We sell and service press brakes and shears, and our job-shop customers now ask us for a laser that takes their full-length sheets.
We need an open fiber laser cutting machine for flat metal sheet, which our own fitters can install and look after.

1. It cuts anywhere in 1500 x 6000 mm, in steel up to 20 mm thick. A crane sets down sheets of up to 1500 kg.
2. It uses two units that we have under contract. The 12 kW source is 1050 x 448 x 225 mm and weighs 120 kg; its 15 m of attached fiber may never bend tighter than 200 mm radius. The water-cooled head weighs 5.5 kg and hangs on four M6 screws, 100 x 78 mm apart. Supply is 380 V, three-phase.
3. The head travels at 2 m/s and accelerates at 0.8 g, along and across the sheet.
4. Cut parts hold ±0.2 mm over 1 m.
5. It fits a floor space of 9 x 3.1 m and a height of 2.1 m, everything included, and weighs at most 6 t for the hired crane.
6. Slag and small offcuts come out by hand into a 2 m aisle on one long side, with the sheet still in place.
7. The customer's fan draws 2500 m³/h from the rear, and must clear the fume wherever the head is.
8. Sparks and metal dust must not reach guides or drives. Customers replace whatever the beam burns, without welding.
9. It stands in a screened area, whose door switch must stop it. So must a button at the operator's place and one at the rear. From full speed it halts within 150 mm.
10. We expect to sell 60 a year.
11. The maker is a general machine builder with sheet-metal, machining, welding and coating shops, and suppliers for castings, extrusions, mouldings, large-bed machining, heat treatment and electronics.

# The design

**What has to move**

1. The gantry moves and the sheet lies still. Moving a 1500 kg sheet at 0.8 g takes 1500 x 7.85 = 11.8 kN, and a 6 m sheet would need some 12 m of floor. A gantry with its carriage comes to about 240 kg: 240 x 7.85 = 1.9 kN, within 9 m.

2. Both ends of the gantry are driven. One motor on one side would leave 1.9 kN x 1.02 m = 1.9 kN m of yaw on guide blocks 259 mm apart, or 7.5 kN sideways at every start.

3. Travel is 1530 x 6050 mm, a little over the sheet. The head lifts 80 mm, from 5 below the slat tips to 75 above, so it clears a 20 mm sheet by 55.

**A long bed that stays straight**

4. The bed is two ladder girders of S235 tube, 250 wide with 8 mm walls, joined by cross tubes. These long tubes weigh about 1.35 t. Cast iron with 20 mm walls would add some 1.6 t and break the 6 t limit, besides needing patterns for a 7.7 m bed.

5. Seats of flat bar are welded on. The bed is stress-relieved, then the seats are milled. Rail and rack bear on the two sides of one milled rib, so they run parallel without setting.

6. Ten feet rated at 30 kN carry machine and sheet: 6000 x 9.81 / 10 = 5.9 kN each.

**A light gantry and its drives**

7. The beam is a ribbed 6061 extrusion, 145 x 200 mm and 72 kg. In steel the same section would weigh 209 kg, and 0.8 g would take about 3.0 kN, over the motors' continuous 2.1 kN. With I of about 60 x 10⁶ mm⁴ it sags 650 x 2041³ / (48 x 69,000 x 60 x 10⁶) = 0.03 mm under the 65 kg carriage.

8. Racks drive X and Y. A ball screw 6 m long would whip at this speed. A 30-tooth pinion behind a 5:1 reducer moves 40 mm per motor turn, so 2 m/s is 3000 rpm, the motors' limit.
   - Y: two 1.5 kW motors give 2 x 7.2 x 5 x 0.95 / 0.0318 = 2148 N, against 1.9 kN. Peak is 6416 N. Each reducer then carries 102 of its 120 N m.
   - X: a 1 kW motor gives 716 N, against 65 x 7.85 = 510 N.
   - Z: a 400 W motor on a 16 x 10 screw gives 718 N for a slide of about 10 kg. A spring-applied brake holds it when power fails.

9. Each reducer sits in an eccentric disc with 3 mm offset. Turning it closes the backlash, which ±0.2 mm depends on.

10. Guides are profile rails of size 30 for Y, 25 for X and 15 for Z. Hydraulic buffers stand 10 mm past the X and Y ranges. Two of 330 J meet the gantry's ½ x 240 x 2² = 480 J.

**A table that the beam eats**

11. The sheet lies on 103 toothed slats, 3 mm thick, dropped into slotted combs. Bars 40 x 60 x 4 mm cross the table every 792 mm. A full sheet puts about 2 kN on each, some 40 MPa.

12. Loose 6 mm angles roof the bars that the beam can reach, and loose 6 mm covers straddle the cross tubes. They lift out with the slats.

**Slag down, fume to the rear**

13. Sixteen hoppers lead slag into eight drawers on castors, which roll out on the left. A conveyor would save walking, but puts a chain under hot slag.

14. Spread over the whole bed, 2500 m³/h makes only 0.06 m/s. Eight zones of 835 mm, each with an air-driven damper, raise that to 0.46 m/s in the open one. The 274 x 127 mm duct then runs at 20 m/s. The cylinders hang under the duct, out of the slag.

**A fiber that may not bend under 200 mm**

15. The source stands at the rear behind a steel bulkhead. Its fiber passes through three energy chains. It runs at 268 - 13 = 255 mm radius in the Y chain, 190 + 10 = 200 in the outer layer of the X chain, and 200 in the Z chain.

16. The Y chain's upper run would hang free for over 3 m at the rear. A shelf 5 mm below it cuts the longest free run to about 1.7 m.

17. Pleated bellows cover the Y and X guides, and a sheet cover with a door shields the head's drive.

**Stopping an open laser**

18. Two stop buttons and the door socket open a two-channel relay. Laser and gas go off at once and the drives brake under power; torque is removed 0.3 s later. Cutting power first would let the gantry coast.

**Making, at 60 a year**

- Bed and table: sawn tube and laser-cut plate, welded. The seats are milled on a long-bed machine.
- Covers, ducts, hoppers and drawers: laser-cut and folded. No press tool pays at this volume.
- Foot plates, carriage and slide: milled 6061. Beam and risers: extrusions, machined at their seats.
- Slats, angles and tube covers: bare steel.
- Bought: rails, racks, reducers, motors, ball screw, buffers, bellows, chains, cylinders, feet, controls, source and head.

**Assembly and service**

1. Weld, stress-relieve, mill and paint the bed; level it on its feet.
2. Fit dampers, drawers, table and slats.
3. Screw down Y rails and racks, and slide on the blocks.
4. Build each gantry foot with its reducer and pinion on the bench, lower it beside the rack and move it into mesh.
5. Add beam, X guides, carriage and Z slide; set each mesh, then fit the motors.
6. Fit panel and source, and lay the cables and hoses along the right girder, behind the later covers. Then fit the side covers and the head cover, since the Y chain's shelf and the other two chains are fixed on them. Add the chains and lead the cables and hoses through them, with the fiber last.
7. Close with the head cover's door and the bellows, add the console, and test the stop circuit.

For service, the head cover's right side unscrews. The Z blocks are greased by hand; pumps oil the X and Y guides.

**Check against the brief**

1. Area, clearance and load: met; 1530 x 6050 mm travel, 55 mm over a 20 mm sheet, bars at about 40 MPa and combs at about 130. The cut in 20 mm steel: to be tested.
2. Source, head and supply: met. The fiber's bends: not yet met. It lies at exactly 200 mm in two chains and at its other corners, so it must not slip inward. The X chain needs a radius of 200 + 60 / 2 = 230 mm and the Z chain 200 + 50 / 2 = 225, to keep it right even at their inner walls, and curved guides must hold the corners; this adds about 0.1 m of height.
3. Speed and acceleration: met on estimated masses, with no speed in reserve. With the carriage at one end of its travel, the nearer Y motor needs (175 / 2 + 57) x 7.85 = 1.1 kN, just over its continuous 1074 N but well under its peak. Friction and the rotors' own inertia add to this, so starts draw on the peak rating.
4. Accuracy: to be tested. The encoders sit in the motors, so rack errors go uncorrected.
5. Space: not yet met, since the water chiller isn't part of this design. The machine alone is 8.01 m long with the main switch, about 2.8 m wide with console and X chain loop, 1.86 m high, or about 1.96 with the larger chains. May the chiller stand outside the 9 x 3.1 m? If not, it must fit the 0.99 m left at the rear, clear of the fan's pipe, the main switch and the rear stop button. Mass: estimated at 4.5 t, to be weighed.
6. Slag: met; a drawer reaches 1.67 m into the aisle.
7. Fume: to be tested. The hoppers are open below, so part of the air comes from the drawers.
8. Dust: bellows fitted, to be tested. Wear parts: missed in part. Slats, angles and tube covers lift out. The duct roofs lie loose, but come out only once the table is unscrewed and lifted. The combs are welded in, and the beam crosses them 37 mm below the slat tips. The hoppers further down are welded in too. The combs must be screwed on, and loose sheets must line the hoppers, with the fume slots left open.
9. Stops: door socket and both buttons fitted. Braking at 21 m/s² takes 2² / (2 x 21) = 95 mm, which leaves 55 mm, or 27 ms, for the reaction; to be tested.
10. Volume: met; nothing needs tooling beyond extrusion dies and drilling jigs.
11. Shop: met, with the seats milled on a large bed.

Two more weak spots. The buffers absorb a coasting gantry, but a runaway at peak force adds 6416 x 0.05 = 321 J and exceeds their 660 J. With the carriage at one end, each Y buffer must take ½ x 144.5 x 2² + 3208 x 0.05 = 449 J, and each X buffer 130 + 2134 x 0.03 = 194 J, each plus about 50 J from its motor's spinning rotor. Larger Y buffers of the same stroke must be fitted, and a second X buffer at each end, which makes 2 x 160 = 320 J; a thicker one would foul the bellows. And the head cover's magnetic catch may let go in an emergency stop across the bed. A quarter-turn lock must replace it. The model that follows has none of the changes called for here and above, and can't be released without them.

design.py (build123d, millimetres) builds the pieces and their assembly, and ends with product, the parts list, where each made piece names the folder of its shop programs. Its other words: bodies: what moves as one, the first standing still; joins: how the copies of a body hold; joints: a tree, each at 0 in the pose drawn; after: joints that move first; holds_by: the pair that keeps a setting, or hand, or load; stops: copies that meet at the end of a range; couples: gears, screws, belts and cables; cables: drawn only; order: each copy with the way it comes from, and how far; show: about six seconds of the product at work; comes_out: pulls right out; slings: cloth or cord fast to two bodies; carries: the load of its use; yearly: how many are made in a year; spec: the ratings, loads, sizes and flows of such a product; drives: what moves each axis; tools: tool points with their payload; unit: two parts of one bought reducer or screw. Part 1 of 6:

FILE: design.py
"""Open gantry fiber laser cutting machine with a work area of 1500 x 6000."""

import math
from functools import cache
from itertools import pairwise

from build123d import *


# ---------------------------------------------------------------- sizes
# Body. x runs across the bed from its middle, y from the front face to the rear, z up from the floor.
LENGTH, HALF_WIDTH = 7900, 1150
SKIRT_Z, DECK_Z = 200, 745  # lower edge of the covers; top of cabinet and rear deck
SHEET, BEND_R, LONG_BEND_R = 2, 2, 4  # the covers; long folds take a wider die
TRAVEL_X, TRAVEL_Y, TRAVEL_Z = 1530, 6050, 80
TRIP, OVERRUN, Z_TRIP, Z_OVERRUN = 5, 10, 4, 9  # past each end of a range lies first the switch, then the buffer or stop
# Hydraulic buffers: thread, stroke, body length, button, rod. From full speed the gantry brings 480 J to two of 330, the carriage 130 J to one of 160
Y_BUFFER, X_BUFFER, BUTTON_T = (33, 50, 110, 25, 12), (25, 30, 100, 20, 8), 8
CLEAR = {3: 3.4, 4: 4.5, 5: 5.5, 6: 6.6, 8: 9, 10: 11, 12: 13.5}  # ISO 273
CLINCH = {4: 5.4, 5: 6.4, 6: 8.7}  # holes for clinch nuts, which carry the threads in thin sheet
LEAD_IN = 0.6  # chamfer of the seats and dowel holes
EDGE_BREAK = 0.3  # of the cut edges that a hand meets
COUNTERBORE = {4: (8, 4.4), 5: (10, 6), 6: (11, 7), 8: (15, 9), 10: (18, 11)}  # across, deep

# Welded bed: two ladder girders and cross tubes
CABINET_D, PLATE = 208, 6
BED_Y0, BED_Y1 = CABINET_D + PLATE, LENGTH - PLATE
TUBE_L, TUBE_W, TUBE_WALL = (BED_Y1 - BED_Y0) / 2, 250, 8
BED_OUT = HALF_WIDTH - 2 * SHEET
BED_IN, GIRDER_X = BED_OUT - TUBE_W, BED_OUT - TUBE_W / 2
LOWER_Z, LOWER_H, UPPER_Z, UPPER_H = 227, 100, 485, 150
LOWER_TOP, UPPER_TOP = LOWER_Z + LOWER_H, UPPER_Z + UPPER_H
POST_W, POST_D = 180, 100
CROSS_UPPER, CROSS_LOWER, CROSS_WALL = 120, 100, 6.5
BAY = 835
CROSS_YS = [410 + BAY * k for k in range(9)]
BAY_YS = [y + BAY / 2 for y in CROSS_YS[:-1]]
BAY_CLEAR = BAY - CROSS_UPPER
BULKHEAD_Y = 7235
FOOT_X, FOOT_YS = 960, (290, 2080, 3750, 6255, 7750)
FOOT_D, FOOT_H, FOOT_CHAMFER = 200, 48, 2
FOOT_STUD, FOOT_TOP, FOOT_HEXAGON, ANCHORS = 24, 207, 20, [(-62, -45), (-62, 45)]  # the spindle levels by 20 each way
FOOT_BLOCK, FOOT_BLOCK_H = 70, 70
LUG_X, LUG_W, LUG_L, LUG_H = 1130, 20, 100, 25
WAY_X, WAY_Z, WAY_W, WAY_H = 1110, 415, 56, 138  # cable way between the posts and the right covers

# Fume duct, hoppers and slag drawers
DUCT_W, DUCT_H, DUCT_T, INLET_D = 280, 130, 3, 230
DUCT_TOP = LOWER_TOP + DUCT_T + DUCT_H
DAMPER_D, DAMPER_T, DAMPER_LIFT, STROKE = 256, 4, 58, 60  # lifted, it opens the inlet's whole area; it seats before its piston does
CYLINDER, CYLINDER_H, CYLINDER_HOLES = 47, 104, 32.5
ROOF_W, ROOF_L, ROOF_SEAT, ROOF_RISE, ROOF_DRIP = 500, 693, (140, 172), 62, 40
HOPPER_W, HOPPER_Z, HOPPER_H, HOPPER_RUN, HOPPER_LIP, HOPPER_RIM = 740, 250, 255, 190, 30, 30
PLENUM_Z, PLENUM_L, PLENUM_GAP = 420, 560, 2
FAN_SCREWS = (310, 90)
RUNNER_W, RUNNER_LIP, RUNNER_H, RUNNER_L, RUNNER_LEAD_IN = 80, 50, 70, 1680, (150, 28)
DRAWER_L, DRAWER_W, DRAWER_H, DRAWER_RIM = 1640, 645, 108, 22
DRAWER_STOP, DRAWER_STOP_T = (260, 100), 4
CASTOR_D, CASTOR_W, CASTOR_H, CASTOR_PLATE, CASTOR_AT = 50, 18, 69, 60, (760, 270)

# Table
TIP_Z, TABLE_Z = 715, UPPER_Z + CROSS_UPPER
TABLE_RAIL_W, TABLE_RAIL_H, TABLE_WALL, TABLE_RAIL_L = 60, 100, 4, 3505
TABLE_GAP = 5  # all round, for the scatter of two weldments
TABLE_IN = BED_IN - TABLE_GAP - TABLE_RAIL_W
BAR_W, BAR_H, BAR_TOP, BAR_PITCH = 40, 60, 668, 792
BAR_CAP, BAR_CAP_T, BAR_CAP_AIR = 50, 6, 18  # a loose angle roofs each bar that the beam can reach; its inside corner lies so far over the bar
FRONT_BAR_Y = 380
BAR_YS = [850 + BAR_PITCH * k for k in range(9)]
COMB_XS, COMB_T, COMB_H, COMB_SLOT = (-750, -250, 250, 750), 5, 50, 25
COMB_Z, COMB_NOTCH = 628, 18
SHIELD_L, SHIELD_W, SHIELD_H, SHIELD_R = 490, CROSS_UPPER + 2 * (PLATE + 2), 50, 8  # loose covers on the bed's cross tubes, between the combs
SLAT_L, SLAT_T, SLAT_PITCH, TOOTH_PITCH, TOOTH_H = 1650, 3, 62, 33, 20
SLAT_H = TIP_Z - (COMB_Z + COMB_H - COMB_SLOT)
LONG_COMB = (BAR_PITCH - BAR_W, 12)  # length, slats
SHORT_COMB = (BAR_YS[0] - BAR_W / 2 - FRONT_BAR_Y - TABLE_RAIL_W / 2, 7)
TABLE_LUG, TABLE_LUG_T, TABLE_LUG_L, TABLE_WASHER_T, TABLE_LUG_YS = 50, 6, 80, 3, CROSS_YS[1::2]

# Profile rails. Rail: width, height, waist, hole pitch, screw, counterbore and its depth.
# Block: height over the seat, gap, width, length, steel length, hole pitch, thread depth.
RAILS = {30: (28, 26, 20.5, 80, 8, 14, 12), 25: (23, 22, 16.6, 60, 6, 11, 9), 15: (15, 15, 11, 60, 4, 7.5, 5.3)}
BLOCKS = {30: (45, 6, 60, 97.4, 70, 40, 10), 25: (40, 5.5, 48, 84, 58, 35, 8), 15: (28, 4.3, 34, 61.4, 39.4, 26, 5)}
# Helical rack and pinion of module 2, right and left hand
MODULE, TEETH, RACK_PITCH, RACK_SIZE, RACK_L, RACK_HOLES = 2, 30, 20 / 3, 24, 1000, 125
PINION_R = TEETH * RACK_PITCH / 2 / math.pi
HELIX = math.acos(math.pi * MODULE / RACK_PITCH)
RACK_SCREW_Y, PINION_W, REDUCTION = 8, 26, 5
MESH = RACK_SIZE - MODULE + PINION_R  # from the rack's back to the pinion's axis

# Y guideway
RAIL_X, SEAT_Z = 1085, 660
SEAT_T, SEAT_RIB_H, SEAT_IN, SEAT_OUT = SEAT_Z - UPPER_TOP, 4, -72, 33
RACK_BACK = -41  # from the rail's middle
SEAT_L, SEAT_SHORT, SEAT_Y0 = 2000, 720, 680
SEAT_YS = [SEAT_Y0 + SEAT_SHORT + SEAT_L * (k + 0.5) for k in range(3)]
Y_RAIL_L = (SEAT_SHORT + 3 * SEAT_L) / 2
SWITCH, SWITCH_L, SWITCH_HOLES, SWITCH_X, SWITCH_LEADS = 17, 36, 12, 938, (920, 648)

# Gantry. Its origin lies on the beam's front face, at the height of the Y blocks' tops.
GANTRY_Y, GANTRY_Z = 2350, SEAT_Z + BLOCKS[30][0]
GANTRY_HALF, FOOT_PLATE_T = 1136, 25
FOOT_IN, FOOT_OUT, FOOT_FRONT, FOOT_REAR = -180, GANTRY_HALF - RAIL_X, -50, 340
Y_PACK = (BED_Y1 - BED_Y0 - TRAVEL_Y - FOOT_REAR + FOOT_FRONT) / 2  # the travel lies midway, and leaves each folded bellows 620
Y_ENDS = (BED_Y0 + Y_PACK, BED_Y1 - Y_PACK)  # as far as the feet go
Y_FROM_FRONT = GANTRY_Y + FOOT_FRONT - Y_ENDS[0]
STRIKER, STRIKER_PITCH, Y_BUFFER_X, Y_BUFFER_Z = (62, 30, 40), 40, 983, 683  # under the bellows
STRIKER_YS = (FOOT_FRONT + STRIKER[1] / 2, FOOT_REAR - STRIKER[1] / 2)
BUFFER_BLOCK, BUFFER_BLOCK_BACK, BUFFER_NUT_T = (50, 40, 70), 103, 7  # its middle lies so far behind the buffer's tip
Y_BLOCK_YS, Y_PINION_Y = (45, 304), 255
FOOT_MIDDLE, GUARD_H, GUARD_FLANGE, GUARD_SCREW, GUARD_PITCH = (FOOT_FRONT + FOOT_REAR) / 2, 37, 19, 11.5, 180
RISER_W, RISER_H, RISER_REAR = FOOT_OUT - FOOT_IN, 140, 175
RISER_X = RAIL_X + (FOOT_IN + FOOT_OUT) / 2
RISER_BOLTS, RISER_DOWEL_Y, RISER_DOWEL = [(x, y) for x in (-92, 92) for y in (-15, 160)], 160, 12
BEAM_Z, BEAM_D, BEAM_H, BEAM_FLANGE, BEAM_FLANGE_T = FOOT_PLATE_T + RISER_H, 145, 200, 30, 15
BEAM_WALL, BEAM_TOP_WALL, BEAM_WEB_Z = 12, 20, 100
TOP_RAIL_Y, TOP_RAIL_Z, FRONT_RAIL_Z, X_RAIL_L, X_RACK_BACK = 28, 205, 45, 1800, 68
SHOULDER = 3  # the X rails and the right Z rail each bear on one so high
END_PLATE_T, END_PLATE_TOP = 10, 430
END_PLATE_SCREWS = [(-25, FOOT_PLATE_T + RISER_H / 2), (150, FOOT_PLATE_T + RISER_H / 2), (20, BEAM_Z + 190), (120, BEAM_Z + 190)]
DOG_W, DOG_H, DOG_T, DOG_NOSE, DOG_NOSE_Z, DOG_Z, DOG_PITCH, DOG_X = 40, 74, 22, 36, -2, 130, 44, 70
X_SWITCH_Z, X_SWITCH_WAY, X_STOP_Z, STOP_L, STOP_H, STOP_T, STOP_PITCH = 116, 740, 150, 40, 72, 32, 50
X_END = TRAVEL_X / 2 + DOG_X + DOG_W / 2  # as far as the dogs go
X_STOP_X = X_END + OVERRUN + 80
PUMP_XS, PUMP_Z, PUMP_HOLES, OIL_WAY = (-500, 500), 85, 130, (22, 200)
Y_OILER, X_OILER, OILER_H = (RACK_BACK - RACK_SIZE + MODULE, 120), (-75, X_RACK_BACK + RACK_SIZE - MODULE), 18  # over the racks' teeth
MANIFOLD, MANIFOLD_AT, MANIFOLD_PITCH = (72, 16, 20), (-50, -6), 62
END_CAP_X, FRONT_OIL_Y, SCREW_OIL_Z = (BLOCKS[25][3] + BLOCKS[25][4]) / 4, -27, 140  # the oil's ways on the carriage
TROUGH_Z, TROUGH_W, TROUGH_HALF, TROUGH_SCREW_Z = 290, 168, 915, 322  # it ends short of the Y motors, which lift out
TROUGH_SCREW_XS = [-800 + 400 * k for k in range(5)]

# Servo drive of X and Y: eccentric disc, planetary reducer, motor with a 130 flange
ECCENTRIC, DISC_D, DISC_T, BOSS_D, BOSS_PLAY, BOSS_H = 3, 148, 12, 120, 0.15, 18
DISC_BOLT_R, DISC_SWING, DISC_SLOT, DISC_WASHER_T = 67, 44, 7, 2.5  # the swing sets the mesh by 1.1 each way; 0.65 closes the backlash as drawn
TOMMY_D, TOMMY_DEPTH = 6, 12
NOSE_D, NOSE_L, REDUCER_SQUARE, REDUCER_PCD, REDUCER_L, SHAFT_D = 80, 36, 90, 100, 108, 22
PINION_Z, HUB_D, HUB_L, KEY, KEY_L, KEY_Z = -68, 44, 16, 6, 28, 12
RECESS_D, RECESS_H, END_WASHER_T, END_NIP = 32, 8, 3, 0.5  # a screw in the shaft's end draws the pinion against the shoulder
MOTOR_SQUARE, MOTOR_SPIGOT, MOTOR_PCD, MOTOR_FLANGE, MOTOR_SHAFT_L = 130, 110, 145, 12, 55
Y_MOTOR_L, X_MOTOR_L = 135, 160  # the Y motors are of the short type, since the X chain passes over the left one

# Carriage and Z slide, with the origin over the beam's front face, at the height of the top blocks
CARRIAGE_X, CARRIAGE_Z = 10, BEAM_Z + TOP_RAIL_Z + BLOCKS[25][0]
CARRIAGE_HALF, X_BLOCK_X = 90, 44
BODY_BACK, BODY_FLOOR, BODY_FACE, BODY_CHANNEL = -BLOCKS[25][0], -60, -116, 46
BODY_Z0, BODY_Z1, RIB_Z0 = -227, 228, -165
DRIVE_PLATE_REAR, X_PINION_Y = 216, X_RACK_BACK + MESH
FRONT_BLOCK_Z = BEAM_Z + FRONT_RAIL_Z - CARRIAGE_Z
DRIVE_PLATE_SCREWS, DRIVE_PLATE_DOWELS, PLATE_DOWEL = (-36, -18, 18, 36), (-62, 62), 10
DOWEL_DEPTH, DOWEL_SLOT = 16, 12  # in the carriage body the left dowel has a hole, and the right one a slot of its own width
Z_RAIL_X, Z_RAIL_L, Z_RAIL_Z, Z_BLOCK_ZS = 58, 340, 5, (-45, 135)
SCREW_Y, SCREW_D, SCREW_LEAD, SCREW_SHOULDER, SCREW_THREAD = -85, 16, 10, 155, 260
SUPPORT_HALF, SUPPORT_FRONT, SUPPORT_SCREW_X = 26, -110, 19
THRUST_W, CAP_NIP = 16, 0.2  # the pair of bearings stands so far over its support, and the cap clamps it
UPPER_SUPPORT = (SCREW_SHOULDER - 4 - CAP_NIP, 20)  # underside, thickness
LOWER_SUPPORT = (SCREW_SHOULDER - SCREW_THREAD - 15, 16)
CAP_D, CAP_T, CAP_PCD, SPACER_L = 50, 3, 39, 6
NUT_Z, NUT_HOUSING_H, NUT_PCD, NUT_ANGLES = 75, 40, 38, (0, 45, 135, 180, 225, 315)
NUT_HOUSING_SCREWS = [(x, NUT_Z - z) for x in (-14, 14) for z in (10, 30)]
Z_MOTOR_PLATE_T, Z_MOTOR_SQUARE, Z_MOTOR_SPIGOT, Z_MOTOR_PCD, Z_MOTOR_L = 12, 60, 50, 70, 126
Z_MOTOR_PLATE_SCREWS = [(x, y) for x in (-70, 70) for y in (-100, -62)]
Z_SHAFT_D, Z_BRAKE_L, COUPLING_Z, COUPLING_L = 14, 30, 193, 33
Z_ENDS = (NUT_Z, NUT_Z - NUT_HOUSING_H - TRAVEL_Z)  # as far as the nut housing goes
Z_SWITCHES, Z_SWITCH_WAY = [(37, Z_ENDS[0] + Z_TRIP), (37, Z_ENDS[1] - Z_TRIP)], (37, 40)
Z_STOP, Z_STOP_PITCH, Z_STOP_X = (18, 14, 30), 15, -36
Z_STOP_ZS = (Z_ENDS[0] + Z_OVERRUN + Z_STOP[2] / 2, Z_ENDS[1] - Z_OVERRUN - Z_STOP[2] / 2)
NUT_HOUSING_HALF, NUT_HOUSING_BACK, NUT_HOUSING_STEP = 44, 22, 6
HEAD_PLATE_BACK = BODY_FACE - BLOCKS[15][0]
HEAD_PLATE_T, HEAD_PLATE_HALF, HEAD_PLATE_Z0, HEAD_PLATE_Z1 = 16, 78, -115, 175
HEAD_FACE = HEAD_PLATE_BACK - HEAD_PLATE_T
HEAD_HOLES = [(x, z) for x in (-50, 50) for z in (-85, -7)]  # 100 x 78, the head's own pattern
HEAD_AXIS, HEAD_L, HEAD_W = 75.5, 500, 76
Z_BELOW = 5  # the nozzle can follow a worn table so far under the slats' tips
NOZZLE_Z = TIP_Z - Z_BELOW + TRAVEL_Z - GANTRY_Z - CARRIAGE_Z
HOLDER_T, HOLDER_SCREWS, HOLDER_TOP = 3, [(-25, 162), (25, 162)], 380

# Head cover
HOOD_FRONT, HOOD_SEAM, HOOD_REAR, HOOD_TOP, HOOD_LOW, HOOD_R = -355, -150, 310, 400, 24, 60
DOOR_LOW, DOOR_GAP, HINGE_ZS, HINGE_HOLES = -5, 2, (62, 338), (14, 28)
SKIRT = [(-64, -200), (-235, -200), (-270, -70), (-270, DOOR_LOW - DOOR_GAP)]
HOOD_SCREWS = [(-90, -130), (-90, 40), (-104, 185)]
BRACE_T, BRACE_H, BRACE_WINDOW, BRACE_FOOT = 12, 235, (120, 150), (-66, -22, 22, 66)  # stands on the drive plate, between the two sides
BRACE_SCREWS = [(DRIVE_PLATE_REAR + BRACE_T / 2, z) for z in (45, 220)]
HOOD_LUG = (20, 50, 16)  # the right side is screwed to three of them, and comes off for work on the motors
HOOD_LUGS = [(y, HOOD_TOP - SHEET - HOOD_LUG[2] / 2) for y in (-315, 250)] + [(HOOD_REAR - SHEET - HOOD_LUG[2] / 2, 130)]
VENT_PANEL, VENT_AT, VENT_D, VENT_PITCH = (302, 190), (58, 157), 112, 134
VENT_SCREWS = [(VENT_AT[0] + y, VENT_AT[1] + z) for y in (-83, 83) for z in (-83, 83)]
CATCH_Z, CATCH_SCREWS = 200, (HOOD_FRONT + 12, HOOD_FRONT + 26)
DOOR_TAB, DOOR_TAB_Z = (22, 90), 110  # for the fingers, on the door's free edge

# Energy chains: width, height, bend radius, link pitch
Y_CHAIN, X_CHAIN, Z_CHAIN = (130, 58, 268, 87), (110, 60, 190, 95), (110, 50, 200, 93)
FIBER_BEND = 200  # the least bend radius that the source's fiber is rated for, still or moving
CHAIN_FLANGE, CHAIN_EAR = 4, 10
Y_CHAIN_X, Y_CHAIN_BEND, Y_CHAIN_FIXED = 1255, 1795, 4250
X_CHAIN_Y, X_CHAIN_BEND, X_CHAIN_FIXED = 228, -590, 25
Z_CHAIN_BEND = 515
TRAY_Z, TRAY_W, TRAY_H, TRAY_L = 200, 190, 45, 1900
TRAY_YS = [1910 + TRAY_L * k for k in range(2)]
TRAY_ARM_T, TRAY_ARM_DY, TRAY_SCREW_X = 10, (-700, 0, 700), 76
GLIDE_Y, GLIDE_L, GLIDE_W, GLIDE_LIP, GLIDE_GAP = 5815, 2970, 196, 25, 5  # the shelf so far under the Y chain's upper run, behind the reach of its bend
GLIDE_NOSE, GLIDE_NOSE_FLAT, GLIDE_NOSE_L, GLIDE_NOSE_DROP = 176, 30, 100, 30  # the ramp at its front end
GLIDE_ARMS, GLIDE_ARM_PITCH, GLIDE_ARM_W, GLIDE_ARM_T, GLIDE_STUD_PITCH = 4, 900, 80, 5, 60
GLIDE_KNEES, GLIDE_SCREW_ZS, GLIDE_SLOT = (1190, 645), (540, 600), 15  # the slots set the shelf's height by 3 each way
CABLE_EXIT_Y, CABLE_EXIT_Z, CABLE_EXIT, CABLE_EXIT_R = 5040, 458, (340, 58), 15
TOWER_IN, TOWER_OUT, TOWER_D, TOWER_Z0, TOWER_Z1, TOWER_T = 1168, 1342, 220, 32, 335, 5  # deep enough for the fiber's bend
TOWER_LEG, TOWER_NOTCH = 165, 190  # the hood's inner side is short, to clear the brake's ram, and notched for the cables
TOWER_SCREWS = [(290, 150), (290, 235)]

# Bellows
PLEAT, FABRIC, FRAME_T = 16, 1, 3
Y_BELLOWS_IN, Y_BELLOWS_OUT, Y_BELLOWS_Z0, Y_BELLOWS_TOP, Y_PLEAT_PITCH = 902, 1144, 666, 735, 54
Y_BELLOWS_X = (Y_BELLOWS_IN + Y_BELLOWS_OUT) / 2
Y_BELLOWS_SCREWS = [(-70, 712), (70, 712)]
X_BELLOWS_FRONT, X_BELLOWS_REAR, X_BELLOWS_Z0, X_BELLOWS_TOP, X_PLEAT_PITCH = -50, 148, -228, 5, 27
X_BELLOWS_INNER = [(-54, -195), (-54, -30), (70, 13)]  # screws, in the carriage's frame
X_BELLOWS_OUTER = [(-15, -165), (-15, -55), (100, -26)]

# Covers
COVER_TOP, COVER_FLANGE = SEAT_Z + SHEET, 26
COVER_SEAMS = [BED_Y0, 3283, 5588, 7893]
COVER_LUG_PITCH, STRIP_Z0, STRIP_Z1, STRIP_MARGIN, STUD_Z = 950, 240, 425, 57, 375
BLUE_HALF, EDGE_R, BAND_Z0, BAND_Z1, BAND_SET = 900, 25, 416, 508, 25
TOP_STRIP_Z, SILL_Z, GAP = 702, 231, 3
LIP, LIP_SCREW_Z = 30, 728
STRIP_SCREWS, POST_SCREWS = (-750, -250, 250, 750), (-88, 88)
POST_X, POST_HALF = (BLUE_HALF + HALF_WIDTH) / 2, (HALF_WIDTH - BLUE_HALF) / 2 - SHEET
CHEEK_WINDOW, CHEEK_WINDOW_AT = (150, 460), (115, 475)
SILL_SCREW_Z = SKIRT_Z + 15
PANEL_L, DOOR_Z0, DOOR_Z1 = BLUE_HALF - 1.5 * GAP, SILL_Z + GAP, TOP_STRIP_Z - GAP
PANEL_X = GAP / 2 + PANEL_L / 2
PIVOT_X, PIVOT_Y, PIVOT_D, PIVOT_L, BUSH_D = 867, 12, 6, 16, 8  # the two doors of the cabinet turn on hidden pins
DOOR_SWING = 180 - 2 * math.degrees(math.atan2(PIVOT_Y, BLUE_HALF - PIVOT_X))  # until the door meets its post
LOCK_X, LOCK_Z, LOCK_D, TONGUE_L, TONGUE_T = 45, 488, 16, 33, 3
MULLION_T, MULLION_W, MULLION_Z0, MULLION_Z1, MULLION_FOOT, MULLION_WING = 5, 20, 308, 647, 40, (48, 60)
MULLION_SCREWS = (MULLION_Z0 - 25, MULLION_Z1 + 25)
WINDOW, WINDOW_AT = (66, 84), (87, 614)
WINDOW_PLATE, WINDOW_STUDS = (118, 104), 94
GRILLE_Y, GRILLE_Z, GRILLE_L, GRILLE_SLOTS = 100, 334, 130, 15
OUTLET_Z, FILTER, FILTER_STUDS = 612, (144, 184, 22), (90, 196)  # air comes in low on the left, and leaves high on the right, past the drives
PULL_X, PULL_Z, PULL_L, PULL_HOLES = 65, 454, 118, 64
DECK_SCREWS, DECK_BORDER = (-750, -250, 250, 750), 70
LID_SCREWS = [(x, y) for x in (-840, -280, 280, 840) for y in (-272, 272)]
LID_GRIP, LID_GRIP_X = (44, 130, 22), 775
STOP_YS, STOP_PLATE_T = (540, 7350), 12
STOP_SCREWS = [(y, z) for y in (140, 212) for z in (540, 600)]  # flush and black
STOP_PAD, STOP_TOP = (44, 20, 40), 780

# Electrical panel and rear compartment
PANEL_FACE, PANEL_HALF, PANEL_Z0, PANEL_Z1 = 190, 860, 265, 690
PANEL_FIXINGS = [(x, z) for x in (-780, 0, 780) for z in (PANEL_Z0 - 12, PANEL_Z1 + 12)]
PANEL_HOLE, PANEL_SLOT = 5.8, 9  # ISO 273 coarse; the four outer holes are slots
# name: x, z of the middle, width, height, depth
DEVICES = {
    "Main breaker": [(-770, 560, 105, 165, 90)],
    "Small breaker": [(-820 + 60 * k, 360, 54, 90, 70) for k in range(2)],
    "Drive breaker": [(-700 + 60 * k, 360, 54, 90, 70) for k in range(3)],
    "Contactor": [(-650, 560, 56, 125, 110), (-575, 560, 56, 125, 110)],
    "Safety relay": [(-500, 560, 45, 100, 115)],
    "Power supply": [(-420, 560, 64, 125, 115)],
    "Fuse block": [(-350, 560, 45, 100, 100)],
    "Computer": [(-170, 560, 290, 170, 90)],
    "Height controller": [(110, 560, 110, 150, 70)],
    "Z drive": [(270, 560, 56, 165, 140)],
    "X drive": [(395, 560, 80, 180, 155)],
    "Y drive": [(535, 560, 80, 180, 155), (675, 560, 80, 180, 155)],
    "Valve terminal": [(790, 560, 100, 180, 70)],
    "Earth terminals": [(780, 360, 100, 60, 30)],
}
BOARD_AT, BOARD_W, BOARD_H, BOARD_T, STANDOFF = (-430, 350), 160, 100, 1.6, 12
BOARD_SUPPLY, BOARD_INPUTS, BOARD_CHANNELS = -62, -38, (-12, 10, 32, 54)  # terminals along the lower edge
BOARD_HOLES = [(x, y) for x in (-74, 74) for y in (-44, 44)] + [(-1, -44)]
SHELF_T, SHELF_Y, SHELF_W, SOURCE_Z = 4, 7560, 600, UPPER_Z + 18
SOURCE_X, SOURCE, VALVES_X = -190, (1050, 448, 225), 640
SOURCE_SCREWS = [(SOURCE_X + x, y) for x in (-450, 450) for y in (-240, 240)]
VALVE_SCREWS = [(VALVES_X + x, y) for x in (-65, 65) for y in (-200, 20)]
# Fittings of the rear wall, as name: thread, and x, z of each
INLETS = {
    "Hose union": (20, [(620, 590), (660, 590), (700, 590), (820, 630)]),  # oxygen, nitrogen, the head's water in, air
    "Flow switch": (20, [(740, 590)]),  # the head's water out
    "Guard socket": (20, [(860, 590)]),
    "Water union": (40, [(470, 590), (550, 590)]),  # the source's water in and out
}
INLET_L, FRONT_EARTH, REAR_EARTH, POST_EARTH, DOOR_EARTH, LID_EARTH, EARTH_LUG_L = 22, (880, 560), (690, 680), (70, 470), (800, 300), (600, 7780), 22
MAIN_SWITCH, MAIN_SWITCH_AT, MAIN_HUBS = (280, 200, 80), (-200, 600), [(-90, 40), (90, 40)]  # on the rear wall; its hubs lead to the source and the cabinet
REAR_STOP_AT = (-800, 680)

# Console
ARM, ARM_WALL, ARM_X, ARM_Y, ARM_Z, COLUMN_Y = 50, 3, 1290, 440, 146, 160
SHELF_Z, SHELF_X, SHELF_L, SHELF_FRONT, SHELF_REAR = 812, 1302, 450, 0, 135
SCREEN_W, SCREEN_H, SCREEN_T, SCREEN_TILT, SCREEN_Y, SCREEN_Z, SCREEN_X = 370, 545, 32, 27, 100, 872, 1296
SLEEVE_D, CONSOLE_T, LINK_HOLE_D, SHELF_HOLE_Y, SHELF_HOLE_D = 20, 6, 25, 169, 22
SLEEVE_ROOM = 0.6  # the longest sleeve still slides into the narrowest tube
VESA, VESA_UP = 100, 150  # VESA 100
STATION, STATION_X, STATION_BACK, STATION_PITCH, STATION_ARM_W, STATION_SCREWS = (70, 190, 55), 245, 130, 42, 60, 36  # beside the screen

UP, DOWN, LEFT, RIGHT, FRONT, REAR = (0, 0, 1), (0, 0, -1), (-1, 0, 0), (1, 0, 0), (0, -1, 0), (0, 1, 0)
SIDES = (-1, 1)
BASE = (Align.CENTER, Align.CENTER, Align.MIN)


# ---------------------------------------------------------------- features
def facing(point, way):
    """A place at the point, with its z along the way."""
    return Plane(origin=point, z_dir=way).location


def row(count, pitch, middle=0):
    return [middle + pitch * (k - (count - 1) / 2) for k in range(count)]


def square(pitch, x=0, y=0):
    return [(x + u, y + v) for u in row(2, pitch) for v in row(2, pitch)]


def circle(radius, angles, x=0, y=0):
    return [(x + radius * math.cos(math.radians(a)), y + radius * math.sin(math.radians(a))) for a in angles]


CORNERS, QUARTERS = (45, 135, 225, 315), (0, 90, 180, 270)


def block(x0, x1, y0, y1, z0, z1, mode=Mode.ADD):
    with Locations(((x0 + x1) / 2, (y0 + y1) / 2, (z0 + z1) / 2)):
        Box(abs(x1 - x0), abs(y1 - y0), abs(z1 - z0), mode=mode)


def bosses(points, way, d, length, mode=Mode.ADD):
    with Locations(*[facing(p, way) for p in points]):
        Cylinder(d / 2, length, align=BASE, mode=mode)


def holes(points, way, d, depth):
    bosses(points, way, d, depth, Mode.SUBTRACT)


def counterbores(points, way, screw, depth):
    holes(points, way, CLEAR[screw], depth)
    holes(points, way, *COUNTERBORE[screw])


def countersinks(points, way, screw, depth):
    holes(points, way, CLEAR[screw], depth)
    with Locations(*[facing(p, way) for p in points]):  # ISO 10642
        Cone(1.12 * screw, screw / 2, 0.62 * screw, align=BASE, mode=Mode.SUBTRACT)


def seats(points, way, d, depth):
    holes(points, way, d, depth)
    with Locations(*[facing(p, way) for p in points]):
        Cone(d / 2 + LEAD_IN, d / 2, LEAD_IN, align=BASE, mode=Mode.SUBTRACT)


def slot_seat(plane, length, wide, depth):
    """A blind slot along the plane's x, with a lead-in."""
    for grow, deep, taper in ((0, depth, 0), (2 * LEAD_IN, LEAD_IN, 45)):
        with BuildSketch(plane) as slot:
            SlotOverall(length + grow, wide + grow)
        extrude(slot.sketch, deep, taper=taper, mode=Mode.SUBTRACT)


def break_edges(sheet, t, size, round_holes=False):
    """Chamfers a sheet's outline and openings on both sides; round holes stay sharp for clinch nuts and studs, unless asked for. With no size the sheet stays as it is cut."""
    if size:
        narrow = lambda face: 2 * face.area < t * sum(edge.length for edge in face.edges())
        cut = {edge for face in sheet.faces() if narrow(face) for edge in face.edges() if round_holes or not edge.is_closed}
        chamfer([edge for face in sheet.faces() if not narrow(face) for edge in face.edges() if edge in cut], size)


def corner(sketch, point):
    return sketch.vertices().sort_by_distance((*point, 0))[0]


def outline(points, plane=Plane.XY):
    """A closed outline; a third number rounds that corner."""
    with BuildSketch(plane) as sketch:
        Polygon(*[p[:2] for p in points], align=None)
        for p in points:
            if len(p) > 2:
                fillet(corner(sketch, p[:2]), p[2])
    return sketch.sketch


def folded(points, plane, t=SHEET, r=BEND_R):
    """The section of a folded sheet. The points are the corners of one face, and the metal lies to their left; a third number is that bend's inside radius."""
    line = [Vector(*p[:2]) for p in points]
    left = [Vector(-(b - a).Y, (b - a).X).normalized() for a, b in pairwise(line)]
    near, far = [], []
    for k, p in enumerate(line):
        a, b = left[max(k - 1, 0)], left[min(k, len(left) - 1)]
        q = p + (a + b) * (t / (1 + a.dot(b)))
        inside = points[k][2] if len(points[k]) > 2 else r
        radii = [(), ()] if k in (0, len(left)) else [(inside + t,), (inside,)][:: 1 if a.cross(b).Z > 0 else -1]
        near.append((p.X, p.Y, *radii[0]))
        far.append((q.X, q.Y, *radii[1]))
    return outline(near + far[::-1], plane)


def flat(x=0, y=0, z=0, along="z"):
    """The sketch plane square to an axis: (y, z) along x, (x, y) along z."""
    return Plane((x, y, z), REAR, RIGHT) if along == "x" else Plane((x, y, z), RIGHT, UP)


def box_tube(w, h, wall, length, plane):
    """Hollow section to EN 10219, cut square; its middle lies at the origin."""
    with BuildPart() as tube:
        with BuildSketch(plane):
            RectangleRounded(w, h, 2 * wall)
            RectangleRounded(w - 2 * wall, h - 2 * wall, wall, mode=Mode.SUBTRACT)
        extrude(amount=length / 2, both=True)
    return tube.part


def mirrored(part):
    with BuildPart() as twin:
        add(part)
        mirror(about=Plane.YZ, mode=Mode.REPLACE)
    return twin.part


# ---------------------------------------------------------------- bed
@cache
def make_upper_tube():
    return box_tube(TUBE_W, UPPER_H, TUBE_WALL, TUBE_L, Plane.XZ)


def stop_screws(end):
    """Where the screws of the front (0) or rear (1) stop plate lie: y, z."""
    return [(STOP_YS[end] + (u if end else -u), z) for u, z in STOP_SCREWS]


def glide_screws():
    """Where the screws of the glide shelf's arms lie, on the right side: y, z."""
    return [(y, z) for y in row(GLIDE_ARMS, GLIDE_ARM_PITCH, GLIDE_Y) for z in GLIDE_SCREW_ZS]


def upper_tube(end, side):
    with BuildPart() as tube:
        add(make_upper_tube())
        middle = BED_Y0 + TUBE_L * (end + 0.5)
        places = stop_screws(end) + (glide_screws() if end and side > 0 else [])
        holes([(side * TUBE_W / 2, y - middle, z - UPPER_Z - UPPER_H / 2) for y, z in places], (-side, 0, 0), 8, TUBE_WALL)
    return tube.part


@cache
def make_upper_tube_front_left():
    return upper_tube(0, -1)


@cache
def make_upper_tube_front_right():
    return upper_tube(0, 1)


@cache
def make_upper_tube_rear_left():
    return upper_tube(1, -1)


@cache
def make_upper_tube_rear_right():
    return upper_tube(1, 1)


@cache
def make_lower_tube():
    return box_tube(TUBE_W, LOWER_H, TUBE_WALL, TUBE_L, Plane.XZ)


@cache
def make_post():
    return box_tube(POST_W, POST_D, CROSS_WALL, UPPER_Z - LOWER_TOP, Plane.XY)


@cache
def make_lower_cross_tube():
    return box_tube(CROSS_LOWER, CROSS_LOWER, CROSS_WALL, 2 * BED_IN, Plane.YZ)


@cache
def make_upper_cross_tube():
    with BuildPart() as tube:
        add(box_tube(CROSS_UPPER, CROSS_UPPER, CROSS_WALL, 2 * BED_IN, Plane.YZ))
        holes([(s * (TABLE_IN - TABLE_LUG / 2), 0, CROSS_UPPER / 2) for s in SIDES], DOWN, 6, CROSS_WALL)  # table
    return tube.part


def bed_plate(top):
    """An end wall of the bed, with vents into the four long tubes."""
    with BuildPart() as plate:
        extrude(outline([(-BED_OUT, SKIRT_Z + SHEET, 2), (BED_OUT, SKIRT_Z + SHEET, 2), (BED_OUT, top, 5), (-BED_OUT, top, 5)], Plane.XZ), PLATE, dir=REAR)
        holes([(s * GIRDER_X, 0, z) for s in SIDES for z in (LOWER_Z + LOWER_H / 2, UPPER_Z + UPPER_H / 2)], REAR, 11, PLATE)
        holes([(s * Y_BELLOWS_X + x, 0, z) for s in SIDES for x, z in Y_BELLOWS_SCREWS], REAR, 5, PLATE)
    return plate.part


def post_screws():
    return [(s * POST_X + x, z) for s in SIDES for x, z in [(POST_SCREWS[0], LIP_SCREW_Z), (POST_SCREWS[1], LIP_SCREW_Z), (0, SILL_SCREW_Z)]]


def strip_screws():
    return [(x, z) for x in STRIP_SCREWS for z in (LIP_SCREW_Z, SILL_SCREW_Z)]


@cache
def make_front_wall(edge_break=EDGE_BREAK):
    with BuildPart() as wall:
        add(bed_plate(DECK_Z - SHEET))
        holes([(x, 0, z) for x, z in PANEL_FIXINGS], REAR, 5, PLATE)
        holes([(s * SWITCH_LEADS[0], 0, SWITCH_LEADS[1]) for s in SIDES], REAR, 16, PLATE)
        holes([(FRONT_EARTH[0], 0, FRONT_EARTH[1])], REAR, 6, PLATE)
        countersinks([(x, PLATE, z) for x, z in post_screws() + strip_screws()], FRONT, 5, PLATE)
        with BuildSketch(Plane.XZ):
            with Locations((WAY_X, WAY_Z)):
                RectangleRounded(WAY_W, WAY_H, 8)
        extrude(amount=-PLATE, mode=Mode.SUBTRACT)
        break_edges(wall, PLATE, edge_break)
    return wall.part


def wall_fittings():
    return [*INLETS.values(), (40, [(MAIN_SWITCH_AT[0] + x, MAIN_SWITCH_AT[1] + z) for x, z in MAIN_HUBS])]


@cache
def make_rear_wall(edge_break=EDGE_BREAK):
    with BuildPart() as wall:
        add(bed_plate(DECK_Z - SHEET))
        holes([(x, 0, LIP_SCREW_Z) for x in DECK_SCREWS], REAR, CLEAR[5], PLATE)
        duct_z = DUCT_TOP - DUCT_H / 2 - DUCT_T / 2
        holes([(REAR_STOP_AT[0], 0, REAR_STOP_AT[1])], REAR, 22.5, PLATE)
        holes([(REAR_EARTH[0], 0, REAR_EARTH[1])] + [(x, 0, z) for x in row(2, FAN_SCREWS[0]) for z in row(2, FAN_SCREWS[1], duct_z)], REAR, 6, PLATE)
        with BuildSketch(Plane.XZ):
            with Locations((0, duct_z)):  # for the flange of the fan's pipe
                RectangleRounded(DUCT_W - 2 * DUCT_T, DUCT_H - DUCT_T, DUCT_T)
            for d, places in wall_fittings():
                with Locations(*places):
                    Circle(d / 2 + 0.25)
        extrude(amount=-PLATE, mode=Mode.SUBTRACT)
        break_edges(wall, PLATE, edge_break, round_holes=True)
    return wall.part


@cache
def make_bulkhead():
    """The fire wall in front of the laser source."""
    with BuildPart() as wall:
        notch = DUCT_W / 2 + 1
        half = [(notch, DUCT_TOP + 1), (notch, LOWER_TOP), (BED_IN, LOWER_TOP), (BED_IN, DECK_Z - 8)]
        extrude(outline(half + [(-x, z) for x, z in half[::-1]], Plane.XZ), PLATE, dir=REAR)
        holes([(x, 0, LIP_SCREW_Z - 4) for x in DECK_SCREWS], REAR, 5, PLATE)
    return wall.part


@cache
def make_source_shelf():
    with BuildPart() as shelf:
        extrude(folded([(-SHELF_W / 2, 50), (-SHELF_W / 2, 0), (SHELF_W / 2, 0), (SHELF_W / 2, 50)], Plane.YZ, SHELF_T, SHELF_T), BED_IN, both=True)
        holes([(x, y, 0) for x, y in SOURCE_SCREWS + VALVE_SCREWS], UP, CLINCH[6], SHELF_T)
        with BuildSketch():
            with Locations((BED_IN - 90, 130)):  # cable way
                RectangleRounded(130, 200, 20)
        extrude(amount=SHELF_T, mode=Mode.SUBTRACT)
    return shelf.part


@cache
def make_foot_block():
    with BuildPart() as part:
        Box(FOOT_BLOCK, FOOT_BLOCK, FOOT_BLOCK_H, align=BASE)
        Hole(FOOT_STUD / 2)
    return part.part


@cache
def make_cover_lug():
    with BuildPart() as lug:
        Box(LUG_W, LUG_L, LUG_H, align=BASE)
        Hole(5 / 2)
    return lug.part


@cache
def make_switch_pad():
    with BuildPart() as pad:
        Box(25, 40, GANTRY_Z - 3 - SWITCH - UPPER_TOP, align=BASE)
        holes([(0, y, GANTRY_Z - 3 - SWITCH - UPPER_TOP) for y in row(2, SWITCH_HOLES)], DOWN, 3, 14)
    return pad.part


@cache
def make_buffer_block():
    with BuildPart() as part:
        Box(*BUFFER_BLOCK, align=BASE)
        holes([(0, -BUFFER_BLOCK[1] / 2, Y_BUFFER_Z - UPPER_TOP)], REAR, Y_BUFFER[0] + 1, BUFFER_BLOCK[1])
    return part.part


def rail_holes(size, length):
    return row(round(length / RAILS[size][3]), RAILS[size][3])


def rack_holes(length):
    return row(round(length / RACK_HOLES), RACK_HOLES)


def seat(length, rack_ys):
    """The right guideway's seat: rail and rack bear on the two sides of its rib."""
    with BuildPart() as part:
        rib = -RAILS[30][0] / 2
        extrude(outline([(SEAT_IN, -SEAT_T), (SEAT_OUT, -SEAT_T), (SEAT_OUT, 0), (rib, 0), (rib, SEAT_RIB_H), (RACK_BACK, SEAT_RIB_H), (RACK_BACK, 0), (SEAT_IN, 0)], Plane.XZ), length / 2, both=True)
        holes([(0, y, 0) for y in rail_holes(30, length)], DOWN, 8, SEAT_T)
        holes([(RACK_BACK - RACK_SCREW_Y, y, 0) for y in rack_ys], DOWN, 6, SEAT_T)
    return part.part


@cache
def make_rail_seat():
    return seat(SEAT_L, rack_holes(SEAT_L))


@cache
def make_short_seat_right():
    return seat(SEAT_SHORT, [y + SEAT_SHORT / 2 - RACK_L / 4 for y in rack_holes(RACK_L / 2)])


@cache
def make_short_seat_left():
    return mirrored(make_short_seat_right())


# ---------------------------------------------------------------- fume and slag
def duct(length, inlets):
    with BuildPart() as part:
        extrude(folded([(DUCT_W / 2, 0), (DUCT_W / 2, DUCT_H), (-DUCT_W / 2, DUCT_H), (-DUCT_W / 2, 0)], Plane.XZ, DUCT_T, DUCT_T), length / 2, both=True)
        if inlets:
            holes([(0, y, DUCT_H) for y in inlets], DOWN, INLET_D, DUCT_T)
    return part.part


@cache
def make_duct():
    return duct(2 * BAY, row(2, BAY))


@cache
def make_duct_tail():
    return duct(BED_Y1 - CROSS_YS[-1], [])


@cache
def make_duct_floor():
    """The dampers' cylinders hang under it, out of the beam and the slag."""
    with BuildPart() as part:
        Box(DUCT_W, 2 * BAY, DUCT_T, align=BASE)
        holes([(0, y, 0) for y in row(2, BAY)], UP, 13, DUCT_T)
        holes([(x, y, 0) for middle in row(2, BAY) for x, y in square(CYLINDER_HOLES, 0, middle)], UP, CLEAR[6], DUCT_T)
    return part.part


@cache
def make_tail_floor():
    with BuildPart() as part:
        Box(DUCT_W, BED_Y1 - CROSS_YS[-1], DUCT_T, align=BASE)
    return part.part


@cache
def make_duct_end():
    with BuildPart() as part:
        block(-DUCT_W / 2, DUCT_W / 2, -DUCT_T, 0, 0, DUCT_H + DUCT_T)
    return part.part


@cache
def make_damper():
    with BuildPart() as part:
        Cylinder(DAMPER_D / 2, DAMPER_T, align=BASE)
        Hole(CLEAR[8] / 2)
    return part.part


@cache
def make_duct_roof():
    """Lies loose on two hoppers, and is renewed when it is burnt. Its eaves reach 40 past their fume slots, so that slag drops below these."""
    with BuildPart() as part:
        half = [(ROOF_SEAT[0], 0), (ROOF_SEAT[1], 0), (ROOF_W / 2, -ROOF_DRIP)]
        extrude(folded([(-x, z) for x, z in half[::-1]] + [(0, ROOF_RISE)] + half, Plane.XZ, DUCT_T, DUCT_T), ROOF_L / 2, both=True)
    return part.part


@cache
def make_tube_shield():
    """Straddles a cross tube and takes the beam in its place; it lifts out between the combs."""
    with BuildPart() as part:
        w = SHIELD_W / 2
        extrude(folded([(w, PLATE - SHIELD_H), (w, PLATE), (-w, PLATE), (-w, PLATE - SHIELD_H)], Plane.YZ, PLATE, SHIELD_R), SHIELD_L / 2, both=True)
    return part.part


@cache
def make_hopper():
    """Four walls folded up from a rim round the outlet, and welded at the corners. The wall toward the duct, at -x, has slots for the fume."""
    slope = Vector(HOPPER_RUN, HOPPER_H).normalized()
    slant, stub = math.hypot(HOPPER_RUN, HOPPER_H), 6
    with BuildPart() as part:
        for turn in QUARTERS:
            out, across = (HOPPER_W / 2, BAY_CLEAR / 2)[:: -1 if turn % 180 else 1]
            low, narrow, wide = out - HOPPER_RUN, across - HOPPER_RUN - 5, across - 7
            upright = Plane(Rot(0, 0, turn) * Plane.XZ.location)
            extrude(folded([(low - HOPPER_RIM, 0), (low, 0), (low + stub * slope.X, stub * slope.Y)], upright), narrow, both=True)
            extrude(folded([(out - stub * slope.X, HOPPER_H - stub * slope.Y), (out, HOPPER_H), (out, HOPPER_H + HOPPER_LIP)], upright), wide, both=True)
            with BuildSketch(Plane(Rot(0, 0, turn) * Plane((low, 0, 0), FRONT, (-slope.Y, 0, slope.X)).location)):
                edge = [(across - HOPPER_RUN - SHEET + up * slope.X, up) for up in (stub, slant - stub)]
                Polygon(*edge, *[(-u, up) for u, up in edge[::-1]], align=None)
                if turn == 180:
                    with Locations((0, slant - 60)), GridLocations(110, 0, 5, 1):
                        RectangleRounded(90, 50, 10, mode=Mode.SUBTRACT)
            extrude(amount=SHEET)
    return part.part


@cache
def make_plenum_tray():
    """Shuts the room between duct, roof and right hopper, so that an open damper draws only through the hopper's slots."""
    half, eave = PLENUM_L / 2, HOPPER_Z + HOPPER_H + HOPPER_LIP - PLENUM_GAP
    low, lip = PLENUM_Z + 3 * SHEET, BED_IN - HOPPER_W - PLENUM_GAP
    wall = lip + HOPPER_RUN * (HOPPER_Z + HOPPER_H - low) / HOPPER_H
    end = [(DUCT_W / 2, low), (wall, low), (lip, HOPPER_Z + HOPPER_H), (lip, eave), (ROOF_SEAT[0], eave), (1, eave + ROOF_RISE), (1, DUCT_TOP), (DUCT_W / 2, DUCT_TOP)]
    with BuildPart() as part:
        extrude(folded([(-half, low), (-half, PLENUM_Z), (half, PLENUM_Z), (half, low)], flat(x=DUCT_W / 2, along="x")), wall - DUCT_W / 2, dir=RIGHT)
        for s in SIDES:
            extrude(outline(end, Plane.XZ.offset(s * half)), SHEET, dir=(0, s, 0))
    return part.part


@cache
def make_drawer_runner(edge_break=EDGE_BREAK):
    """Its lips taper at the left end, and lead the drawers in."""
    with BuildPart() as part:
        w, lip, low, end = RUNNER_W / 2, RUNNER_W / 2 + RUNNER_LIP, SHEET - RUNNER_H, -RUNNER_L / 2
        extrude(folded([(lip, low), (w, low), (w, 0), (-w, 0), (-w, low), (-lip, low)], Plane.YZ), RUNNER_L / 2, both=True)
        for s in SIDES:
            extrude(outline([(end, s * lip), (end + RUNNER_LEAD_IN[0], s * lip), (end, s * (lip - RUNNER_LEAD_IN[1]))]), RUNNER_H, dir=DOWN, mode=Mode.SUBTRACT)
        break_edges(part, SHEET, edge_break)
    return part.part

@cache
def make_drawer_stop():
    """Across a runner's right end: the drawers on both its sides come home against it."""
    with BuildPart() as part:
        with BuildSketch(Plane.YZ):
            with Locations((0, -DRAWER_STOP[1] / 2)):
                RectangleRounded(*DRAWER_STOP, 6)
        extrude(amount=DRAWER_STOP_T)
    return part.part


@cache
def make_slag_drawer(edge_break=EDGE_BREAK):
    """A pan on four castors; the runners guide it by its sides, and its rims pass 18 over their lips."""
    with BuildPart() as pan:
        w, l, relief = DRAWER_W / 2, DRAWER_L / 2, SHEET + BEND_R + 1
        rim = [(w, -DRAWER_H), (w, 0), (w + DRAWER_RIM, 0)]
        extrude(folded([(-y, z) for y, z in rim[::-1]] + rim, Plane.YZ), l - relief, both=True)
        extrude(folded([(-l, -8), (-l, -DRAWER_H), (l, -DRAWER_H), (l, -8)], Plane.XZ), w - relief, both=True)
        with BuildSketch(Plane.YZ):
            with Locations((0, -35)):  # grip
                SlotOverall(120, 26)
        extrude(amount=l, both=True, mode=Mode.SUBTRACT)
        break_edges(pan, SHEET, edge_break)
    return pan.part


# ---------------------------------------------------------------- table
@cache
def make_table_rail():
    return box_tube(TABLE_RAIL_W, TABLE_RAIL_H, TABLE_WALL, TABLE_RAIL_L, Plane.XZ)


@cache
def make_table_front_bar():
    return box_tube(TABLE_RAIL_W, TABLE_RAIL_H, TABLE_WALL, 2 * TABLE_IN, Plane.YZ)


@cache
def make_table_bar():
    return box_tube(BAR_W, BAR_H, TABLE_WALL, 2 * TABLE_IN, Plane.YZ)


@cache
def make_bar_cap():
    """An angle, with its corner at the origin. It lies corner up in the combs' notches, sheds the slag, and is renewed with the slats."""
    with BuildPart() as cap:
        t = BAR_CAP_T
        extrude(outline([(0, 0), (BAR_CAP, 0), (BAR_CAP, t), (t, t), (t, BAR_CAP), (0, BAR_CAP)], Plane.YZ), SLAT_L / 2, both=True)
    return cap.part


@cache
def make_table_lug():
    """An angle about its screw; the upright leg, at -x, is welded to the table's rail."""
    with BuildPart() as lug:
        half, t = TABLE_LUG / 2, TABLE_LUG_T
        extrude(outline([(-half, 0), (half, 0), (half, t), (t - half, t), (t - half, TABLE_LUG), (-half, TABLE_LUG)], Plane.XZ), TABLE_LUG_L / 2, both=True)
        holes([(0, 0, 0)], UP, 11, t)  # leaves the M6 screw 2.5 all round
    return lug.part


def comb(length, slats):
    with BuildPart() as part:
        with BuildSketch(Plane.YZ):
            Rectangle(length, COMB_H, align=(Align.CENTER, Align.MIN))
            with Locations((0, COMB_H)), GridLocations(SLAT_PITCH, 0, slats, 1):
                Rectangle(SLAT_T + 0.6, 2 * COMB_SLOT, mode=Mode.SUBTRACT)
            seat_z, floor = BAR_TOP + BAR_CAP_AIR - BAR_W / 2 - COMB_Z, COMB_H - COMB_SLOT
            for s in SIDES:  # for the bars' caps
                notch = [(0, COMB_H), (0, seat_z), (seat_z - floor, floor), (COMB_NOTCH, floor), (COMB_NOTCH, COMB_H)]
                add(outline([(s * (length / 2 - u), z) for u, z in notch[::s]]), mode=Mode.SUBTRACT)
        extrude(amount=COMB_T / 2, both=True)
    return part.part


@cache
def make_comb():
    return comb(*LONG_COMB)


@cache
def make_short_comb():
    return comb(*SHORT_COMB)


@cache
def make_slat():
    with BuildPart() as slat:
        teeth = [p for x in row(round(SLAT_L / TOOTH_PITCH), -TOOTH_PITCH) for p in ((x + 1.5, SLAT_H), (x - 1.5, SLAT_H), (x - TOOTH_PITCH / 2, SLAT_H - TOOTH_H))]
        extrude(outline([(-SLAT_L / 2, 0), (SLAT_L / 2, 0), (SLAT_L / 2, SLAT_H - TOOTH_H), *teeth], Plane.XZ), SLAT_T / 2, both=True)
    return slat.part


# ---------------------------------------------------------------- covers
def cover_span(k):
    """Middle and length of the k-th side cover, and of its blue strip."""
    y0, y1 = COVER_SEAMS[k], COVER_SEAMS[k + 1] - 1
    a, b = [(y0, y1 - STRIP_MARGIN), (y0 + STRIP_MARGIN, y1), (y0, y1 - STRIP_MARGIN)][k]
    return (y0 + y1) / 2, y1 - y0, (a + b) / 2, b - a


def cover_lug_ys(k):
    return row(4 if k == 0 else 3, COVER_LUG_PITCH, cover_span(k)[0])


def stud_ys(length):
    return row(4, (length - 200) / 3)


def side_cover(k, side, edge_break):
    middle, length, strip, strip_l = cover_span(k)
    out = BED_OUT + SHEET
    with BuildPart() as cover:
        extrude(folded([(-COVER_FLANGE, SKIRT_Z), (0, SKIRT_Z), (0, COVER_TOP), (-COVER_FLANGE, COVER_TOP)], Plane.XZ, r=LONG_BEND_R), length / 2, both=True)
        holes([(LUG_X - out, y - middle, SKIRT_Z) for y in cover_lug_ys(k)], UP, CLEAR[5], COVER_TOP)
        holes([(0, y + strip - middle, STUD_Z) for y in stud_ys(strip_l)], LEFT, CLEAR[6], SHEET)
        if k != 1:
            holes([(0, y - middle, z) for y, z in stop_screws(k // 2)], LEFT, CLEAR[8], SHEET)
        if k > 0 and side > 0:  # wide, since they lie under the glide shelf's arms and locate nothing
            holes([(0, y - middle, z) for y, z in glide_screws() if abs(y - middle) < length / 2], LEFT, CLEAR[12], SHEET)
        if k == 1 and side > 0:
            with BuildSketch(Plane.YZ):
                with Locations((CABLE_EXIT_Y - middle, CABLE_EXIT_Z)):  # cables to the Y chain
                    RectangleRounded(*CABLE_EXIT, CABLE_EXIT_R)
            extrude(amount=-SHEET, mode=Mode.SUBTRACT)
        break_edges(cover, SHEET, edge_break)
    return cover.part if side > 0 else mirrored(cover.part)


@cache
def make_side_cover_front_left(edge_break=EDGE_BREAK):
    return side_cover(0, -1, edge_break)


@cache
def make_side_cover_middle_left(edge_break=EDGE_BREAK):
    return side_cover(1, -1, edge_break)


@cache
def make_side_cover_rear_left(edge_break=EDGE_BREAK):
    return side_cover(2, -1, edge_break)


@cache
def make_side_cover_front_right(edge_break=EDGE_BREAK):
    return side_cover(0, 1, edge_break)


@cache
def make_side_cover_middle_right(edge_break=EDGE_BREAK):
    return side_cover(1, 1, edge_break)


@cache
def make_side_cover_rear_right(edge_break=EDGE_BREAK):
    return side_cover(2, 1, edge_break)


def side_strip(length, edge_break):
    with BuildPart() as strip:
        block(0, SHEET, -length / 2, length / 2, STRIP_Z0, STRIP_Z1)
        holes([(0, y, STUD_Z) for y in stud_ys(length)], RIGHT, 5, SHEET)  # clinch studs
        break_edges(strip, SHEET, edge_break)
    return strip.part


@cache
def make_long_side_strip(edge_break=EDGE_BREAK):
    return side_strip(cover_span(0)[3], edge_break)


@cache
def make_side_strip(edge_break=EDGE_BREAK):
    return side_strip(cover_span(1)[3], edge_break)


def crown(z0, lip, x0, x1, screws):
    """The cabinet's rounded top, from a lip at z0 over to the front wall."""
    with BuildPart() as part:
        points = [(CABINET_D, DECK_Z - LIP), (CABINET_D, DECK_Z), (0, DECK_Z, EDGE_R - SHEET), (0, z0), (lip, z0)]
        extrude(folded(points, flat(x=x0, along="x")), x1 - x0, dir=RIGHT)
        holes([(x, CABINET_D, LIP_SCREW_Z) for x in screws], FRONT, CLINCH[5], SHEET)
    return part.part


@cache
def make_top_strip():
    with BuildPart() as strip:
        add(crown(TOP_STRIP_Z, BAND_SET, -BLUE_HALF, BLUE_HALF, STRIP_SCREWS))
        holes([(s * PIVOT_X, PIVOT_Y, TOP_STRIP_Z) for s in SIDES], UP, PIVOT_D, SHEET)
    return strip.part


@cache
def make_post_top():
    return crown(BAND_Z1, BAND_SET, -POST_HALF, POST_HALF, POST_SCREWS)


@cache
def make_post_base():
    with BuildPart() as part:
        extrude(folded([(BAND_SET, BAND_Z0), (0, BAND_Z0), (0, SKIRT_Z), (CABINET_D, SKIRT_Z), (CABINET_D, SKIRT_Z + LIP)], Plane.YZ), POST_HALF, both=True)
        holes([(0, CABINET_D, SILL_SCREW_Z)], FRONT, CLINCH[5], SHEET)
    return part.part


def window_studs():
    return [(y, WINDOW_AT[1]) for y in row(2, WINDOW_STUDS, WINDOW_AT[0])]


def filter_studs(z):
    return [(y, v) for y in row(2, FILTER_STUDS[0], GRILLE_Y) for v in row(2, FILTER_STUDS[1], z)]


def post_outline():
    r = SHEET + BEND_R
    return outline([(0, SKIRT_Z, r), (CABINET_D, SKIRT_Z, r), (CABINET_D, DECK_Z, r), (0, DECK_Z, EDGE_R), (0, BAND_Z1, r), (BAND_SET, BAND_Z1),
                    (BAND_SET, BAND_Z0), (0, BAND_Z0, r)], Plane.YZ)


def post_side(right, edge_break):
    with BuildPart() as side:
        grille_z = OUTLET_Z if right else GRILLE_Z
        extrude(post_outline(), SHEET / 2, both=True)
        with BuildSketch(Plane.YZ):
            with Locations((GRILLE_Y, grille_z)), GridLocations(0, 12, 1, GRILLE_SLOTS):
                SlotOverall(GRILLE_L, 5)
            with Locations(*filter_studs(grille_z)):
                Circle(5 / 2)
            if right:
                with Locations(POST_EARTH):
                    Circle(6 / 2)
            else:
                with Locations(WINDOW_AT):
                    RectangleRounded(*WINDOW, 2)
                with Locations(*window_studs()):
                    Circle(5 / 2)
        extrude(amount=SHEET, both=True, mode=Mode.SUBTRACT)
        break_edges(side, SHEET, edge_break)
    return side.part


@cache
def make_post_cheek():
    """A post's inner wall, which carries the sill; cables and air pass through it."""
    with BuildPart() as cheek:
        extrude(post_outline(), SHEET / 2, both=True)
        with BuildSketch(Plane.YZ):
            with Locations(CHEEK_WINDOW_AT):
                RectangleRounded(*CHEEK_WINDOW, 15)
        extrude(amount=SHEET, both=True, mode=Mode.SUBTRACT)
    return cheek.part


@cache
def make_post_side_left(edge_break=EDGE_BREAK):
    return post_side(False, edge_break)


@cache
def make_post_side_right(edge_break=EDGE_BREAK):
    return post_side(True, edge_break)


@cache
def make_window_plate():
    """Shuts the left post's opening from inside, so that no hand reaches the panel."""
    with BuildPart() as plate:
        with BuildSketch(Plane.YZ):
            RectangleRounded(*WINDOW_PLATE, 4)
            with GridLocations(WINDOW_STUDS, 0, 2, 1):
                Circle(CLEAR[5] / 2, mode=Mode.SUBTRACT)
        extrude(amount=SHEET)
    return plate.part


@cache
def make_band():
    """The white band's end, behind a post's lips."""
    with BuildPart() as band:
        block(-POST_HALF, POST_HALF, BAND_SET, BAND_SET + SHEET, BAND_Z0 - 12, BAND_Z1 + 12)
    return band.part
